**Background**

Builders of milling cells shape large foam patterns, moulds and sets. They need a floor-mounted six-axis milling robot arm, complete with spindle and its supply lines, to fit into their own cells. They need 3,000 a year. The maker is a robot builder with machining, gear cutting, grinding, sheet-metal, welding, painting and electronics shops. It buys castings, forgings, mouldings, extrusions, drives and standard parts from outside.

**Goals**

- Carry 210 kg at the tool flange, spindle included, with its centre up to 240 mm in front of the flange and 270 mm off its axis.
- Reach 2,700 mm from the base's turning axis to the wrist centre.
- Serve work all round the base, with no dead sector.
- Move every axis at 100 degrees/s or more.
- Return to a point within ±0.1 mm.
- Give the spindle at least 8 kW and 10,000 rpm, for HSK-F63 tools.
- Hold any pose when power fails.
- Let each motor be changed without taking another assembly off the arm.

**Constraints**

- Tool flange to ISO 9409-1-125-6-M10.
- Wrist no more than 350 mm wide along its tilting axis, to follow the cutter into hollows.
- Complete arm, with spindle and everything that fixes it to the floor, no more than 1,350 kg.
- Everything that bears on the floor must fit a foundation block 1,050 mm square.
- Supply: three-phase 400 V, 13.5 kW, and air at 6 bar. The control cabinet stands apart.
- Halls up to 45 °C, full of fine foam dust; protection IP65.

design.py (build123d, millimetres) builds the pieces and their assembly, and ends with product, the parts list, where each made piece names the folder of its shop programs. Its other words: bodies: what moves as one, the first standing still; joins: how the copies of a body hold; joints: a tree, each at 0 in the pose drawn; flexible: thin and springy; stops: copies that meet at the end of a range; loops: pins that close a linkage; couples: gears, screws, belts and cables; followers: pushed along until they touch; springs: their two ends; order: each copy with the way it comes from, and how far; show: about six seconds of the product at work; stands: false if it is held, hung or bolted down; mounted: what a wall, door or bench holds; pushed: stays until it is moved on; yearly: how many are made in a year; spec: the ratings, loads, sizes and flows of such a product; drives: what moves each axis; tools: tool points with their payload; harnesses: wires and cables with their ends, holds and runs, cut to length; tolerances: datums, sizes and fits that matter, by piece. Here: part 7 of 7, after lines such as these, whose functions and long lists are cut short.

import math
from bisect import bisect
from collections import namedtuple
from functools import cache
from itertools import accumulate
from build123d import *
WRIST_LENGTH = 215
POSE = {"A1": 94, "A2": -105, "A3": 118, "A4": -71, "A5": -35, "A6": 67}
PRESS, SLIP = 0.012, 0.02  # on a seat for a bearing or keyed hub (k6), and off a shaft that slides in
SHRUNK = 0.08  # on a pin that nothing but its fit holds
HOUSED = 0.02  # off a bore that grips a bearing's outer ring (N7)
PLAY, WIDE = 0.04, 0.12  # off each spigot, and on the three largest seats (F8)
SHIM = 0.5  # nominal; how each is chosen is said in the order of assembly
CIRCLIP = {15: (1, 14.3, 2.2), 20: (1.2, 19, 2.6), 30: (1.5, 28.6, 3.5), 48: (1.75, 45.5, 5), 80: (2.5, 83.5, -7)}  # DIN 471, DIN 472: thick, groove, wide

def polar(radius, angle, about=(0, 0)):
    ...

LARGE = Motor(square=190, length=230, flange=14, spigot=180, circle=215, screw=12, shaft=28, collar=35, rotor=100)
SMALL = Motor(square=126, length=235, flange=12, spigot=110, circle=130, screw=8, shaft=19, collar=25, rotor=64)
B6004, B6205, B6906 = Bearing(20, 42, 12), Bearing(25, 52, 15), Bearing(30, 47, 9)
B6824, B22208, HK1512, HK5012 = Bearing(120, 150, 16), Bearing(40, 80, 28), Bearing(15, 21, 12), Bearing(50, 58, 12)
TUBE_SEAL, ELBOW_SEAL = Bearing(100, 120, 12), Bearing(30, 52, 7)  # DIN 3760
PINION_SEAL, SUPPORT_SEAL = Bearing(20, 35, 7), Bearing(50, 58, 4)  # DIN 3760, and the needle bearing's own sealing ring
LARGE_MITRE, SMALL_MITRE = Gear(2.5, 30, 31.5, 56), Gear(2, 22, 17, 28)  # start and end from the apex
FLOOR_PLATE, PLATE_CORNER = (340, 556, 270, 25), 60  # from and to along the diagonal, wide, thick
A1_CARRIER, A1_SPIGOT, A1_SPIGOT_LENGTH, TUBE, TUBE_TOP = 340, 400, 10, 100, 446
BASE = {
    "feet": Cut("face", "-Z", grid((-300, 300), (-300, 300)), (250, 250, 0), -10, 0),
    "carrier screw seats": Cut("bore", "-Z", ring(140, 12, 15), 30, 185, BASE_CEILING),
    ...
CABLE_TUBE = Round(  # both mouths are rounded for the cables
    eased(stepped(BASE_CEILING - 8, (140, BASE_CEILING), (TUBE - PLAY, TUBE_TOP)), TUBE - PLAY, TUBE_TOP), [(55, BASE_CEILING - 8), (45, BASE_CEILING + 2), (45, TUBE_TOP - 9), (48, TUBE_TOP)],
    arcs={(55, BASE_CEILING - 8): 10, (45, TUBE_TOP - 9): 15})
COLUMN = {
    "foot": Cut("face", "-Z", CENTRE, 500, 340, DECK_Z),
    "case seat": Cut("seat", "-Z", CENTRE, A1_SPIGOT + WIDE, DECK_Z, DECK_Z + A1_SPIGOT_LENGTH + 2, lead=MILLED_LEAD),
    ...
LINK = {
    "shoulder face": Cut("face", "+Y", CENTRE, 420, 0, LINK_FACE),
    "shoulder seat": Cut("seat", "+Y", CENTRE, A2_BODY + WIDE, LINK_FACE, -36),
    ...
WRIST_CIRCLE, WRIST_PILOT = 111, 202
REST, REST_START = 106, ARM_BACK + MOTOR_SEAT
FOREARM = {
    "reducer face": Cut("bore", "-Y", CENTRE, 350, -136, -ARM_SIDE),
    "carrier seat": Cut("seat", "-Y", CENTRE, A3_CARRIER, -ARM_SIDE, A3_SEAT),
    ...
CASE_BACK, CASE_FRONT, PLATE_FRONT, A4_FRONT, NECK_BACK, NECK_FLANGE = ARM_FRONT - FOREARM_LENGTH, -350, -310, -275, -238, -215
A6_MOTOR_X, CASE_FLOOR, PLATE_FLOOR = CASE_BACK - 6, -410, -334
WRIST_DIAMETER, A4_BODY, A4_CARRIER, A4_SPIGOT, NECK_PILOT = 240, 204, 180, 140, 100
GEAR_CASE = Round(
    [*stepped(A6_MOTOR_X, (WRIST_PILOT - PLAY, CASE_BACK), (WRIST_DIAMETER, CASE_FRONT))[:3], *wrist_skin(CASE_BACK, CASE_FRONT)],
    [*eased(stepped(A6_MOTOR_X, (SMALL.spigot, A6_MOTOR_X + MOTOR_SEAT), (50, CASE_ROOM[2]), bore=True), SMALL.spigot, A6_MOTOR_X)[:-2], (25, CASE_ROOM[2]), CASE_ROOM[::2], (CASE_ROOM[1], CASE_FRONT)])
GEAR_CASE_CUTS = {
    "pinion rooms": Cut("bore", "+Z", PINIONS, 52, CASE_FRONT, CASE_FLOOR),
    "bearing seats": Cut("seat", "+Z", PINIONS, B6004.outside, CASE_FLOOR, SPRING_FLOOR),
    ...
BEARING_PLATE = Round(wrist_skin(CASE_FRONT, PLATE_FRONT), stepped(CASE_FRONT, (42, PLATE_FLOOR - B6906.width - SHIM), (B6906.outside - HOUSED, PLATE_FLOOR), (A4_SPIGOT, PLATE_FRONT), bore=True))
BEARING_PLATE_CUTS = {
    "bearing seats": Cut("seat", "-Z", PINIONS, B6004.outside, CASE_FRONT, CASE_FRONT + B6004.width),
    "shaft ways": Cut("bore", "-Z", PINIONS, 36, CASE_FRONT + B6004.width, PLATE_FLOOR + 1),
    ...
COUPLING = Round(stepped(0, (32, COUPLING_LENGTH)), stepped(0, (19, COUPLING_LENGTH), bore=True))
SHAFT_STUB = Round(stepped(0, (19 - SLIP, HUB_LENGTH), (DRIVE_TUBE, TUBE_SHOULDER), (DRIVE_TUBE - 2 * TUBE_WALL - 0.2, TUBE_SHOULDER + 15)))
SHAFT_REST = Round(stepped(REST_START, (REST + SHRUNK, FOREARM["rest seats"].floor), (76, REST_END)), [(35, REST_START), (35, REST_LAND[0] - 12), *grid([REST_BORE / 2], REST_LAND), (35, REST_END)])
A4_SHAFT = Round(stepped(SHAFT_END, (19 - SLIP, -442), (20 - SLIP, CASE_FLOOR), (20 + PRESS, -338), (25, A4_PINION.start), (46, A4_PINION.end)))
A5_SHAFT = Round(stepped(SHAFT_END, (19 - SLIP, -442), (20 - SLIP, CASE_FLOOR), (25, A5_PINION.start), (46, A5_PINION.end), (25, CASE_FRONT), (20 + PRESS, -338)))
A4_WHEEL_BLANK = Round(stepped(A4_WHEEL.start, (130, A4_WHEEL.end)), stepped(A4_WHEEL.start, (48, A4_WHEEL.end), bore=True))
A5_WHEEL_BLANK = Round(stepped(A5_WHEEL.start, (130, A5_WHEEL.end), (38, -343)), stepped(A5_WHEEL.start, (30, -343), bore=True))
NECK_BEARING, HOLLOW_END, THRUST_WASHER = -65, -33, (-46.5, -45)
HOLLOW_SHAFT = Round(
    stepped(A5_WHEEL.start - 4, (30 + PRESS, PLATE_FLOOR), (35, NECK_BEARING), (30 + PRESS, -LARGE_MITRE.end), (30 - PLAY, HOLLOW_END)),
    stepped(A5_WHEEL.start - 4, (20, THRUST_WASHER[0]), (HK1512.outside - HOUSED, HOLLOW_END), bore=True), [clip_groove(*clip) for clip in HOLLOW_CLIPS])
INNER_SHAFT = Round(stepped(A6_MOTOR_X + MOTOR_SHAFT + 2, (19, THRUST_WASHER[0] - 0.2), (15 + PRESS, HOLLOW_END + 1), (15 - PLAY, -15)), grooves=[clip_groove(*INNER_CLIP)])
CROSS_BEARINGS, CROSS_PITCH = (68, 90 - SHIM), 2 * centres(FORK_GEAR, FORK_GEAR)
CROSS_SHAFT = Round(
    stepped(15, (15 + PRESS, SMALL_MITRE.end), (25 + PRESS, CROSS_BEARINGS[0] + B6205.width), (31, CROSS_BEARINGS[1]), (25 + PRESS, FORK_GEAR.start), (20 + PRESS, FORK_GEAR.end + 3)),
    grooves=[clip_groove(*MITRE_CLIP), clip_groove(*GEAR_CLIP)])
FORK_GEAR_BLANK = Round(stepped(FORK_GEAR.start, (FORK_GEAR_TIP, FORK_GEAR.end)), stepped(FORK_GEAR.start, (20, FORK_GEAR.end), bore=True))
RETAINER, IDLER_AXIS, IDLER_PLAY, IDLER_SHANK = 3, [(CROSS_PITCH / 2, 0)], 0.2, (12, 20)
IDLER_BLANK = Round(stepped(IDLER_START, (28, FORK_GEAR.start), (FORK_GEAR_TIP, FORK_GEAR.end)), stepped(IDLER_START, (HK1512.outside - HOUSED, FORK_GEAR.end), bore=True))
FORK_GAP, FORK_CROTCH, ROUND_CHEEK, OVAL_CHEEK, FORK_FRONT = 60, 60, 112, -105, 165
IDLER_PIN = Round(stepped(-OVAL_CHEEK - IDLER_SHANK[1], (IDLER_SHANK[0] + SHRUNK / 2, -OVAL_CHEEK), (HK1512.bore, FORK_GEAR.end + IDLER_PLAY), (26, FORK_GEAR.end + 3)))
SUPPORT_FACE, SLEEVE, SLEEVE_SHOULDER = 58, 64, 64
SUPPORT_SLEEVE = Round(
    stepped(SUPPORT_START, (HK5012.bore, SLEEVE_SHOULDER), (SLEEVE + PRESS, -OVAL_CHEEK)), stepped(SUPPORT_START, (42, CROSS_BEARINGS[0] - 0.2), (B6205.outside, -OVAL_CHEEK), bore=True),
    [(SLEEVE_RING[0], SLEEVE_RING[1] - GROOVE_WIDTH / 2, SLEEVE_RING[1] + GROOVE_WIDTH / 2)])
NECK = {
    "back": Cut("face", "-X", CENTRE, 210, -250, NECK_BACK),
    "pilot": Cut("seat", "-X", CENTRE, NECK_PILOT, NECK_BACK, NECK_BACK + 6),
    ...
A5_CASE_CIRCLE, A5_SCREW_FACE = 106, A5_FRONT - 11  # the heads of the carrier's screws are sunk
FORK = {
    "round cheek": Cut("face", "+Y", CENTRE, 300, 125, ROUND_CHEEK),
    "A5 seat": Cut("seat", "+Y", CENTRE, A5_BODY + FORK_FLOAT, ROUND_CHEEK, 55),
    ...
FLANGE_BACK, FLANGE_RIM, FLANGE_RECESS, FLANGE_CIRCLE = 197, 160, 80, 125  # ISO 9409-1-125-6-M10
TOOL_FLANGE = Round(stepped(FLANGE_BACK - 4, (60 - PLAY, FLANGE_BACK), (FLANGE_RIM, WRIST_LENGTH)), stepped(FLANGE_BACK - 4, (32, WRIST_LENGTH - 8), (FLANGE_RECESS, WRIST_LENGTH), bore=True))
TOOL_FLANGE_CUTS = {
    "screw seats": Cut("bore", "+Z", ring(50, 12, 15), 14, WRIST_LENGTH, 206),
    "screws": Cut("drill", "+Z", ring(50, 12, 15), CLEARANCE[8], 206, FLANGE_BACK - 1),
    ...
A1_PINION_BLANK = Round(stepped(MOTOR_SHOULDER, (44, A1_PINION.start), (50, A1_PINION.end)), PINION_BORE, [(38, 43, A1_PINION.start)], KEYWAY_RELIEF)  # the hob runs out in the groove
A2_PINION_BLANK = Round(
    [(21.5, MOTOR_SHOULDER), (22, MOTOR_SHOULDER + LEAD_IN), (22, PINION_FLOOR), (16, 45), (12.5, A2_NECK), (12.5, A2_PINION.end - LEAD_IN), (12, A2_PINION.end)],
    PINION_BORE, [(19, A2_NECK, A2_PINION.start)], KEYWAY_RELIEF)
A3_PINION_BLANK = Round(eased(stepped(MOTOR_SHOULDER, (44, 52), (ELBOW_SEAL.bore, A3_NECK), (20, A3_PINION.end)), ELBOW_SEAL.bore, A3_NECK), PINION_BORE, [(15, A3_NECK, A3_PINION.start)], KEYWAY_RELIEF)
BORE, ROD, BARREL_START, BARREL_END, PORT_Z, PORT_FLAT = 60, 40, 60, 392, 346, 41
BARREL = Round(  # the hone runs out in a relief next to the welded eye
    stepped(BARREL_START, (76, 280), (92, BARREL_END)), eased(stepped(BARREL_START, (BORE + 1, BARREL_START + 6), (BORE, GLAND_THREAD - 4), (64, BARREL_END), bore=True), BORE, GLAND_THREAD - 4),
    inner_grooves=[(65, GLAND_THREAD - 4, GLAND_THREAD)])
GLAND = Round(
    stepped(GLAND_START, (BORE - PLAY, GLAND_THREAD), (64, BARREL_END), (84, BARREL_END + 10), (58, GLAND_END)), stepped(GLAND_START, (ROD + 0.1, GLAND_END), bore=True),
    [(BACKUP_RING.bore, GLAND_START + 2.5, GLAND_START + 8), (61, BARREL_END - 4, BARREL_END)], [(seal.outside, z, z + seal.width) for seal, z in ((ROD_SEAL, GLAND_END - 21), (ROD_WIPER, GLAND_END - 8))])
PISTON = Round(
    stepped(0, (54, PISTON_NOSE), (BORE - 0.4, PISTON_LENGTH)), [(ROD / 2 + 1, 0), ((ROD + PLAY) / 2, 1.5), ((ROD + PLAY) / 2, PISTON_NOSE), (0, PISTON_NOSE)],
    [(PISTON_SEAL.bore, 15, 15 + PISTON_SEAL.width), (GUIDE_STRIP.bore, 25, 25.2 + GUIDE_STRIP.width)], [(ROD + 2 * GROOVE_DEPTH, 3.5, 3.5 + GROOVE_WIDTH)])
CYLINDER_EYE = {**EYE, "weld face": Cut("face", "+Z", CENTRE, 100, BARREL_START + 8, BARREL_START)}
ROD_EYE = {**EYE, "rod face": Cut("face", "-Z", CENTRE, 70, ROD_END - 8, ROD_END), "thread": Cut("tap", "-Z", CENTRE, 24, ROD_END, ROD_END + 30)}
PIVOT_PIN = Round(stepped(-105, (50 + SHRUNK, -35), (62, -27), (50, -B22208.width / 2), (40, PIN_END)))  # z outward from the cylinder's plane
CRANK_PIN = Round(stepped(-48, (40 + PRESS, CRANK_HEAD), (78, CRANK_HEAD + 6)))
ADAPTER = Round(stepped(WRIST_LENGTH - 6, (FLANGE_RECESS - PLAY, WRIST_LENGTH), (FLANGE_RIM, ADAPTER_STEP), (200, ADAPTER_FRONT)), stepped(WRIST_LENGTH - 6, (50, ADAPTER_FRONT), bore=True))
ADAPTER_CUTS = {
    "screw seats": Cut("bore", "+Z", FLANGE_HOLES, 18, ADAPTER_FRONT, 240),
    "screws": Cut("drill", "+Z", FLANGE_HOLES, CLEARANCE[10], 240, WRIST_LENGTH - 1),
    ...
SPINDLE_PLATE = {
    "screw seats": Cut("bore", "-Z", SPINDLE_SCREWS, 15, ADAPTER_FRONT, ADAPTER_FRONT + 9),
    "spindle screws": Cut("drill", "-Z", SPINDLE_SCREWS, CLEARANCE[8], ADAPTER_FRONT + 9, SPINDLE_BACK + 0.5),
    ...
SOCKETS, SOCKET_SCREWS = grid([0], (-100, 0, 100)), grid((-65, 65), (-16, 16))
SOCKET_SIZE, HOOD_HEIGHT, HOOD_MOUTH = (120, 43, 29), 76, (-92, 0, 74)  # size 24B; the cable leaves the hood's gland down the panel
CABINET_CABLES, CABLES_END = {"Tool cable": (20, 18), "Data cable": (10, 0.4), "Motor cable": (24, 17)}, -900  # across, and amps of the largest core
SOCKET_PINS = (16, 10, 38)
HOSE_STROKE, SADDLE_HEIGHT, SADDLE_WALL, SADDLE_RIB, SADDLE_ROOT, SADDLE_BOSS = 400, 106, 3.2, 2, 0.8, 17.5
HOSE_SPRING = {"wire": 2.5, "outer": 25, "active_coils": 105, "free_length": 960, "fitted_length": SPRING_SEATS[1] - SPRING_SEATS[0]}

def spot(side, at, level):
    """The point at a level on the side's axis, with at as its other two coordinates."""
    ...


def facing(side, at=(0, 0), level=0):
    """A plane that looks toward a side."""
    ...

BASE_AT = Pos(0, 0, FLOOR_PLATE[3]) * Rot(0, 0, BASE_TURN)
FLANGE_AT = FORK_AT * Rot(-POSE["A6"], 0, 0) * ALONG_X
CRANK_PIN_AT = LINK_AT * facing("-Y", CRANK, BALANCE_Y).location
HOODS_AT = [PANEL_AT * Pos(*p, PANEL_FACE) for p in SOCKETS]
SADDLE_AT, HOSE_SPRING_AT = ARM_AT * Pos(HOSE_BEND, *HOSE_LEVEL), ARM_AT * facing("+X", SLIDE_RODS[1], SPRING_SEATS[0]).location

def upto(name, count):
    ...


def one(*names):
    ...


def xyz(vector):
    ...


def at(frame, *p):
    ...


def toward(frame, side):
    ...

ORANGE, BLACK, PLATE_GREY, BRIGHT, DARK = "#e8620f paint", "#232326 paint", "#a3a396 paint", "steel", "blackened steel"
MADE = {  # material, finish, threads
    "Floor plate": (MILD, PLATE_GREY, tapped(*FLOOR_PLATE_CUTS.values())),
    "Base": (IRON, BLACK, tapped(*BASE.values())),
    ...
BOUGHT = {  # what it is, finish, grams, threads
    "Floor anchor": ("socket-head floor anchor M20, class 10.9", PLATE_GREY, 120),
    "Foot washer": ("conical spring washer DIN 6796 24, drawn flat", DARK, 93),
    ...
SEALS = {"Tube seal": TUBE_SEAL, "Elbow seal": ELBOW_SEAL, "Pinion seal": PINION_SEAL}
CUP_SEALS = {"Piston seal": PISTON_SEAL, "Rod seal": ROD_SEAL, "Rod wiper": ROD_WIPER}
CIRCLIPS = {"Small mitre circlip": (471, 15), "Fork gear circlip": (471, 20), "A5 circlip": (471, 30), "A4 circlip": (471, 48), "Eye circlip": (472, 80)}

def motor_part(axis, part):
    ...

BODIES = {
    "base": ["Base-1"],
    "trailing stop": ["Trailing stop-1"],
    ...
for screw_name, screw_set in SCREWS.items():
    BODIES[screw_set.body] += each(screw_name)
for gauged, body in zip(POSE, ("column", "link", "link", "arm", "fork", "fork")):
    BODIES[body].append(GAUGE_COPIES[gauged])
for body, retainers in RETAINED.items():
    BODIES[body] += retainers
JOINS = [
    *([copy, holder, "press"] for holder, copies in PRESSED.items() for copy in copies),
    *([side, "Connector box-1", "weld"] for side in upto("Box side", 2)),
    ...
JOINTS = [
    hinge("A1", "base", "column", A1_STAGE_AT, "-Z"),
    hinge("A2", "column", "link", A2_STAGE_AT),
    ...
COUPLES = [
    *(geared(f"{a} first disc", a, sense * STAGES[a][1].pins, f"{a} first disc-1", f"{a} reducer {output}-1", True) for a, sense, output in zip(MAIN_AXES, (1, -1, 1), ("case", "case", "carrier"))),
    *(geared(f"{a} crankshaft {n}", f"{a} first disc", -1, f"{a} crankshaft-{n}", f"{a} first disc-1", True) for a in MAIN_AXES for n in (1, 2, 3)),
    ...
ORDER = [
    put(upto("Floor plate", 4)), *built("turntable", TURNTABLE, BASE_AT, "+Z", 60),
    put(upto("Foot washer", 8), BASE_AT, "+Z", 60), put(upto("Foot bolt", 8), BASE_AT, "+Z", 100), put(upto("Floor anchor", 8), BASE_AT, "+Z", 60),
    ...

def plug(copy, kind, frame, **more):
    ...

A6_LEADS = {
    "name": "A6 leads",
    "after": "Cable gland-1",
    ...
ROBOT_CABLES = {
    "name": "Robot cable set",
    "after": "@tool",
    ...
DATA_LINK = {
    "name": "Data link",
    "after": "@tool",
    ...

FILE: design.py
def cabinet_cable(n, name, pins):
    """It drops from its hood to the floor, and goes on to the cabinet."""
    d, amps = CABINET_CABLES[name]
    mouth = HOODS_AT[n - 1] * facing("-X", HOOD_MOUTH[1:], HOOD_MOUTH[0]).location
    far = {"by": "open", "at": at(BASE_AT, CABLES_END, SOCKETS[n - 1][1], d / 2 + 4 - FLOOR_PLATE[3]), "out": toward(BASE_AT, "+X")}
    ends = {"hood": plug(f"Panel socket-{n}", f"heavy-duty {pins}", mouth, drawn=f"Cable hood-{n}", amps=40, keyed="coding pins"), "cabinet": far}
    return {"name": name, "ends": ends, "runs": [["hood", 288, "cabinet"]], "cables": [{"kind": f"ready-made {name.lower()}", "d": d, "from": "hood", "to": "cabinet", "amps": amps}]}


CONNECTING_CABLES = [cabinet_cable(n, name, pins) for n, (name, pins) in enumerate(zip(CABINET_CABLES, SOCKET_PINS), 1)]

# N m rated and peak, degrees a second. Rated is what an axis holds without end: no more than the reducer's rating, nor than the motor's standstill torque x ratio x 0.82.
# Top speed is for moves of seconds, and in its last quarter the inverters weaken the field. On 390 V the large motors then give their 27 N m at 5,400 rpm with 23 A,
# and the small ones their 10 N m at 6,900 rpm with 11 A. Their own voltage peaks at 735 V, under the 800 V that the inverters bear.
DRIVES = {"A1": (5500, 12000, 123), "A2": (5800, 14000, 115), "A3": (5000, 11000, 112), "A4": (1600, 3500, 179), "A5": (1600, 3500, 172), "A6": (900, 2000, 219)}
TURNS_WITH = {"A5": {"with": "A4"}, "A6": {"with": "A5"}}  # their shafts pass through the axes before them; that of A6 turns with A4 as well
MILLING = [  # seconds, then A1 to A6: plunge, a straight pass outward, round the far edge with the cutter tilted, back in, and out of the cut
    (0.6, 0, 6, 9, 17, -7, -21), (0.6, -1, 29, -15, 15, -7, -19), (0.55, -2, 47, -41, 6, -4, -8), (0.6, -2, 70, -80, -14, 0, 17), (0.65, -11, 77, -92, -49, -5, 57),
    (0.7, -25, 57, -54, -8, -10, 23), (0.7, -34, 33, -14, 15, -20, -2), (0.7, -20, 6, 9, 11, -11, -17), (0.9, 0, 0, 0, 0, 0, 0),
]
HOSE_DRAWN = {4: 15, 5: 60, 6: 5}  # how far these moves draw the saddle forward

# Seats stand within a zone to their piece's datums. With the spigots' play the A1 pinion is then 0.25 off at most, where its gears leave 0.41; that of A2 0.205 of 0.21, and of A3 0.145 of 0.16.
SEAT_POSITION, DOWEL_POSITION, TURNED_POSITION, FACE_PLACE = 0.05, 0.04, 0.035, 0.03
WIDER_POSITION = {"Column": 0.115, "Link arm": 0.2, "Forearm": 0.075}  # the link arm's length is calibrated
SEATED = {  # its milled features; the face on which it seats, with a point of that face, and the register that centres it
    "Base": (BASE, "carrier seat", (160, 0), "carrier seat"), "Column": (COLUMN, "foot", (215, 0), "case seat"), "Link arm": (LINK, "shoulder face", (0, 190), "shoulder seat"),
    "Forearm": (FOREARM, "carrier seat", (100, 0), "carrier seat"), "Wrist neck": (NECK, "reducer face", (0, 52), "reducer seat"), "Wrist fork": (FORK, "round cheek", (0, A5_CASE_CIRCLE), "sleeve seat"),
    "Gear case": (GEAR_CASE_CUTS,), "Bearing plate": (BEARING_PLATE_CUTS,), "Tool flange": (TOOL_FLANGE_CUTS,), "Spindle adapter": (ADAPTER_CUTS,), "Spindle plate": (SPINDLE_PLATE,),
    "Cylinder eye": (CYLINDER_EYE,), "Rod eye": (ROD_EYE,),
}
TURNED_FITS = {  # its outline, and the band of each diameter that fits
    "Gear case": (GEAR_CASE, {WRIST_PILOT - PLAY: "js7", SMALL.spigot: "H7"}),
    "Bearing plate": (BEARING_PLATE, {A4_SPIGOT: "H7", B6906.outside - HOUSED: "JS7"}),
    "Tool flange": (TOOL_FLANGE, {60 - PLAY: "js7", FLANGE_RECESS: "H7", FLANGE_RIM: "h8"}),
    "Spindle adapter": (ADAPTER, {FLANGE_RECESS - PLAY: "js7", FLANGE_RIM: "h8"}),
    "Cable tube": (CABLE_TUBE, {TUBE - PLAY: "js8"}),
    "Shaft rest": (SHAFT_REST, {REST + SHRUNK: "js7"}),
    "A1 pinion": (A1_PINION_BLANK, {LARGE.shaft: "H6"}), "A2 pinion": (A2_PINION_BLANK, {LARGE.shaft: "H6"}), "A3 pinion": (A3_PINION_BLANK, {LARGE.shaft: "H6", ELBOW_SEAL.bore: "h8"}),
    "Coupling": (COUPLING, {19: "H7"}), "Shaft stub": (SHAFT_STUB, {19 - SLIP: "js7"}),
    "A4 pinion shaft": (A4_SHAFT, {20 + PRESS: "js6", 20 - SLIP: "js6", 19 - SLIP: "js7"}), "A5 pinion shaft": (A5_SHAFT, {20 + PRESS: "js6", 20 - SLIP: "js6", 19 - SLIP: "js7"}),
    "A4 wheel": (A4_WHEEL_BLANK, {48: "H6"}), "A5 wheel": (A5_WHEEL_BLANK, {30: "H6"}), "Fork gear": (FORK_GEAR_BLANK, {20: "H6"}),
    "Idler gear": (IDLER_BLANK, {HK1512.outside - HOUSED: "JS6"}), "Idler pin": (IDLER_PIN, {IDLER_SHANK[0] + SHRUNK / 2: "js6", HK1512.bore: "h6"}),
    "Hollow shaft": (HOLLOW_SHAFT, {30 + PRESS: "js6", 30 - PLAY: "js7", HK1512.outside - HOUSED: "JS6"}),
    "Inner shaft": (INNER_SHAFT, {15 + PRESS: "js6", 15 - PLAY: "js7"}),
    "Cross shaft": (CROSS_SHAFT, {25 + PRESS: "js6", 15 + PRESS: "js6", 20 + PRESS: "js6"}),
    "Support sleeve": (SUPPORT_SLEEVE, {SLEEVE + PRESS: "js6", HK5012.bore: "h6", B6205.outside: "H6"}),
    "Cylinder barrel": (BARREL, {BORE: "H7"}), "Rod gland": (GLAND, {BORE - PLAY: "js7", ROD + 0.1: "JS8"}), "Piston": (PISTON, {ROD + PLAY: "H8"}),
    "Pivot pin": (PIVOT_PIN, {50 + SHRUNK: "js6", B22208.bore: "h6"}), "Crank pin": (CRANK_PIN, {B22208.bore + PRESS: "js6"}),
}
SETTING_FACES = {  # a point on each face that sets a mitre along its axis
    "Wrist neck": [(NECK_BACK, 0, 60)], "Bearing plate": [(0, 95, PLATE_FRONT), (0, 22.5, PLATE_FLOOR - B6906.width - SHIM)], "Wrist fork": [(50, OVAL_CHEEK, 20), (FORK_FRONT, 0, 93)],
    "Hollow shaft": [(0, 16, PLATE_FLOOR), (0, 16, NECK_BEARING), (0, 13, HOLLOW_END)], "Cross shaft": [(0, 10, SMALL_MITRE.end), (0, 14, CROSS_BEARINGS[1])],
}


def callout(cut, place, zone, register):
    """The band and position of a seat or dowel hole. A seat that is drawn off its round size has its band about the size as drawn; the register and holes reamed together need no position."""
    depth = max(-15, min(15, (cut.floor - cut.mouth) / 2))
    band = ("JS" if cut.size % 1 else "H") + ("6" if cut == NECK["support seat"] else "7" if cut.size <= 300 else "8")
    position = {} if cut in (register, BASE["cover dowels"]) else {"position": DOWEL_POSITION if cut.kind == "ream" else zone}
    return {"at": xyz(spot(cut.side, place, cut.mouth + depth)), "d": cut.size, "size": band, **position}


def turned_callouts(shape, bands):
    grooved = lambda z: any(start <= z <= end for _, start, end in shape.inner_grooves)
    lands = [(2 * a[0], b[1] - 1 if grooved((a[1] + b[1]) / 2) else (a[1] + b[1]) / 2) for points in shape[:2] for a, b in zip(points, points[1:]) if a[0] == b[0]]
    return [{"at": [0, 0, z], "d": round(d, 3), "size": band, "position": TURNED_POSITION} for d, band in bands.items() for size, z in lands if math.isclose(size, d)]


def drawing(name):
    cuts, *datum = SEATED.get(name, ({},))
    face, register = (cuts[datum[0]], cuts[datum[2]]) if datum else (None, None)
    features = [callout(cut, p, WIDER_POSITION.get(name, SEAT_POSITION), register) for cut in cuts.values() if cut.kind in ("seat", "ream") for p in cut.at]
    features += turned_callouts(*TURNED_FITS[name]) if name in TURNED_FITS else []
    features += [{"at": list(p), "place": FACE_PLACE} for p in SETTING_FACES.get(name, ())]
    sheet = {"general": "ISO 2768-mK", "features": features}
    if datum:
        sheet["datums"] = [xyz(spot(face.side, datum[1], face.floor)), xyz(spot(register.side, polar(register.size / 2, 90, *register.at), (register.mouth + register.floor) / 2))]
    return sheet


TOLERANCES = {name: drawing(name) for name in {**SEATED, **TURNED_FITS}}

product = {
    "name": "Six-axis industrial milling robot arm, 210 kg, 2700 mm",
    "yearly": 3000,
    "pieces": {
        **{name: {"folder": name.lower().replace(" ", "_"), "material": material, "finish": finish, "threads": threads} for name, (material, finish, threads) in MADE.items()},
        **{name: dict(zip(("bought", "finish", "grams", "threads"), row)) for name, row in BOUGHT.items()},
        **{name: {"bought": "radial shaft seal DIN 3760 {}x{}x{}".format(*size), "material": "rubber FKM", "finish": "black rubber"} for name, size in SEALS.items()},
        **{name: {"bought": "polyurethane hydraulic {} {}x{}x{}".format(name.lower(), *size), "material": "TPU", "finish": "blue plastic"} for name, size in CUP_SEALS.items()},
        **{name: {"bought": f"circlip DIN {din} {size}x{CIRCLIP[size][0]}", "material": "spring steel", "finish": DARK, "flexible": True} for name, (din, size) in CIRCLIPS.items()},
        "Support seal": {"bought": "needle bearing sealing ring G {}x{}x{}".format(*SUPPORT_SEAL), "material": "rubber FKM", "finish": "black rubber"},
        "Guide strip": {"bought": "piston guide strip 9.5 x 1.5 for a 60 mm bore", "material": "PTFE", "finish": "brown plastic", "flexible": True},
        "Back-up ring": {"bought": "scarf-cut back-up ring 55.2x60x1.4 for an O-ring 55x3", "material": "PTFE", "finish": "white plastic", "flexible": True},
        "Wave spring": {"bought": "wave spring washer for bearing 6004, 3 mm free, 150 N at 1.5 mm", "material": "spring steel", "finish": DARK, "flexible": True},
        "Coupling spider": {"bought": "spider of a backlash-free jaw coupling, size 19, 64 Shore D, 26 N m", "material": "TPU", "finish": "green plastic"},
    },
    "bodies": BODIES,
    "joins": JOINS,
    "joints": JOINTS,
    "couples": COUPLES,
    "stops": [{"joint": "hose slider", "at": end, "between": ["Hose saddle-1", f"Stop collar-{n}"]} for n, end in enumerate((0, HOSE_STROKE), 1)],
    "springs": [{"copy": "Hose spring-1", "from": ["hose slider", at(HOSE_SPRING_AT)], "to": ["arm", at(HOSE_SPRING_AT, 0, 0, HOSE_SPRING["fitted_length"])]}],
    "followers": [{"joint": "trailing stop", "between": ["Trailing stop-1", *upto("A1 buffer", 2)], "pushed": True}],
    "loops": [{"between": ["rod", "link"], "at": at(CRANK_PIN_AT), "axis": toward(CRANK_PIN_AT, "+Z")}],
    "drives": [
        *({"joint": a, "by": [motor_part(a, "stator"), motor_part(a, "rotor")], "rated": rated, "peak": peak, "speed": speed, "brake": True, **TURNS_WITH.get(a, {})} for a, (rated, peak, speed) in DRIVES.items()),
        {"joint": "spindle", "by": one("Spindle motor", "Spindle shaft"), "rated": 7.2, "peak": 9, "speed": 72000},
    ],
    "tools": [{"on": "Tool flange-1", "at": at(FLANGE_AT, 0, 0, WRIST_LENGTH), "payload_kg": 210}],
    "harnesses": [A6_LEADS, ROBOT_CABLES, DATA_LINK, *CONNECTING_CABLES],
    "order": ORDER,
    "tolerances": {**TOLERANCES, "together": [["Base", "Stop cover"]]},
    "show": [{"move": {**dict(zip(POSE, axes)), "spindle": 720 * n, "hose slider": HOSE_DRAWN.get(n, 0)}, "seconds": seconds, "steady": True} for n, (seconds, *axes) in enumerate(MILLING, 1)],
    "stands": False,
    "mounted": upto("Floor plate", 4) + upto("Floor anchor", 8),
    "spec": {"grams": 1198000, "volts": 400, "watts": 13500, "mates": [["Tool flange-1", f"PCD {FLANGE_CIRCLE}"]],
             "loads": [{"in": "Cylinder barrel-1", "bar": 290}, {"on": "Tool flange-1", "newtons": 2060, "way": [0, 0, -1], "at": at(FLANGE_AT, 0, 0, WRIST_LENGTH)}]},
}
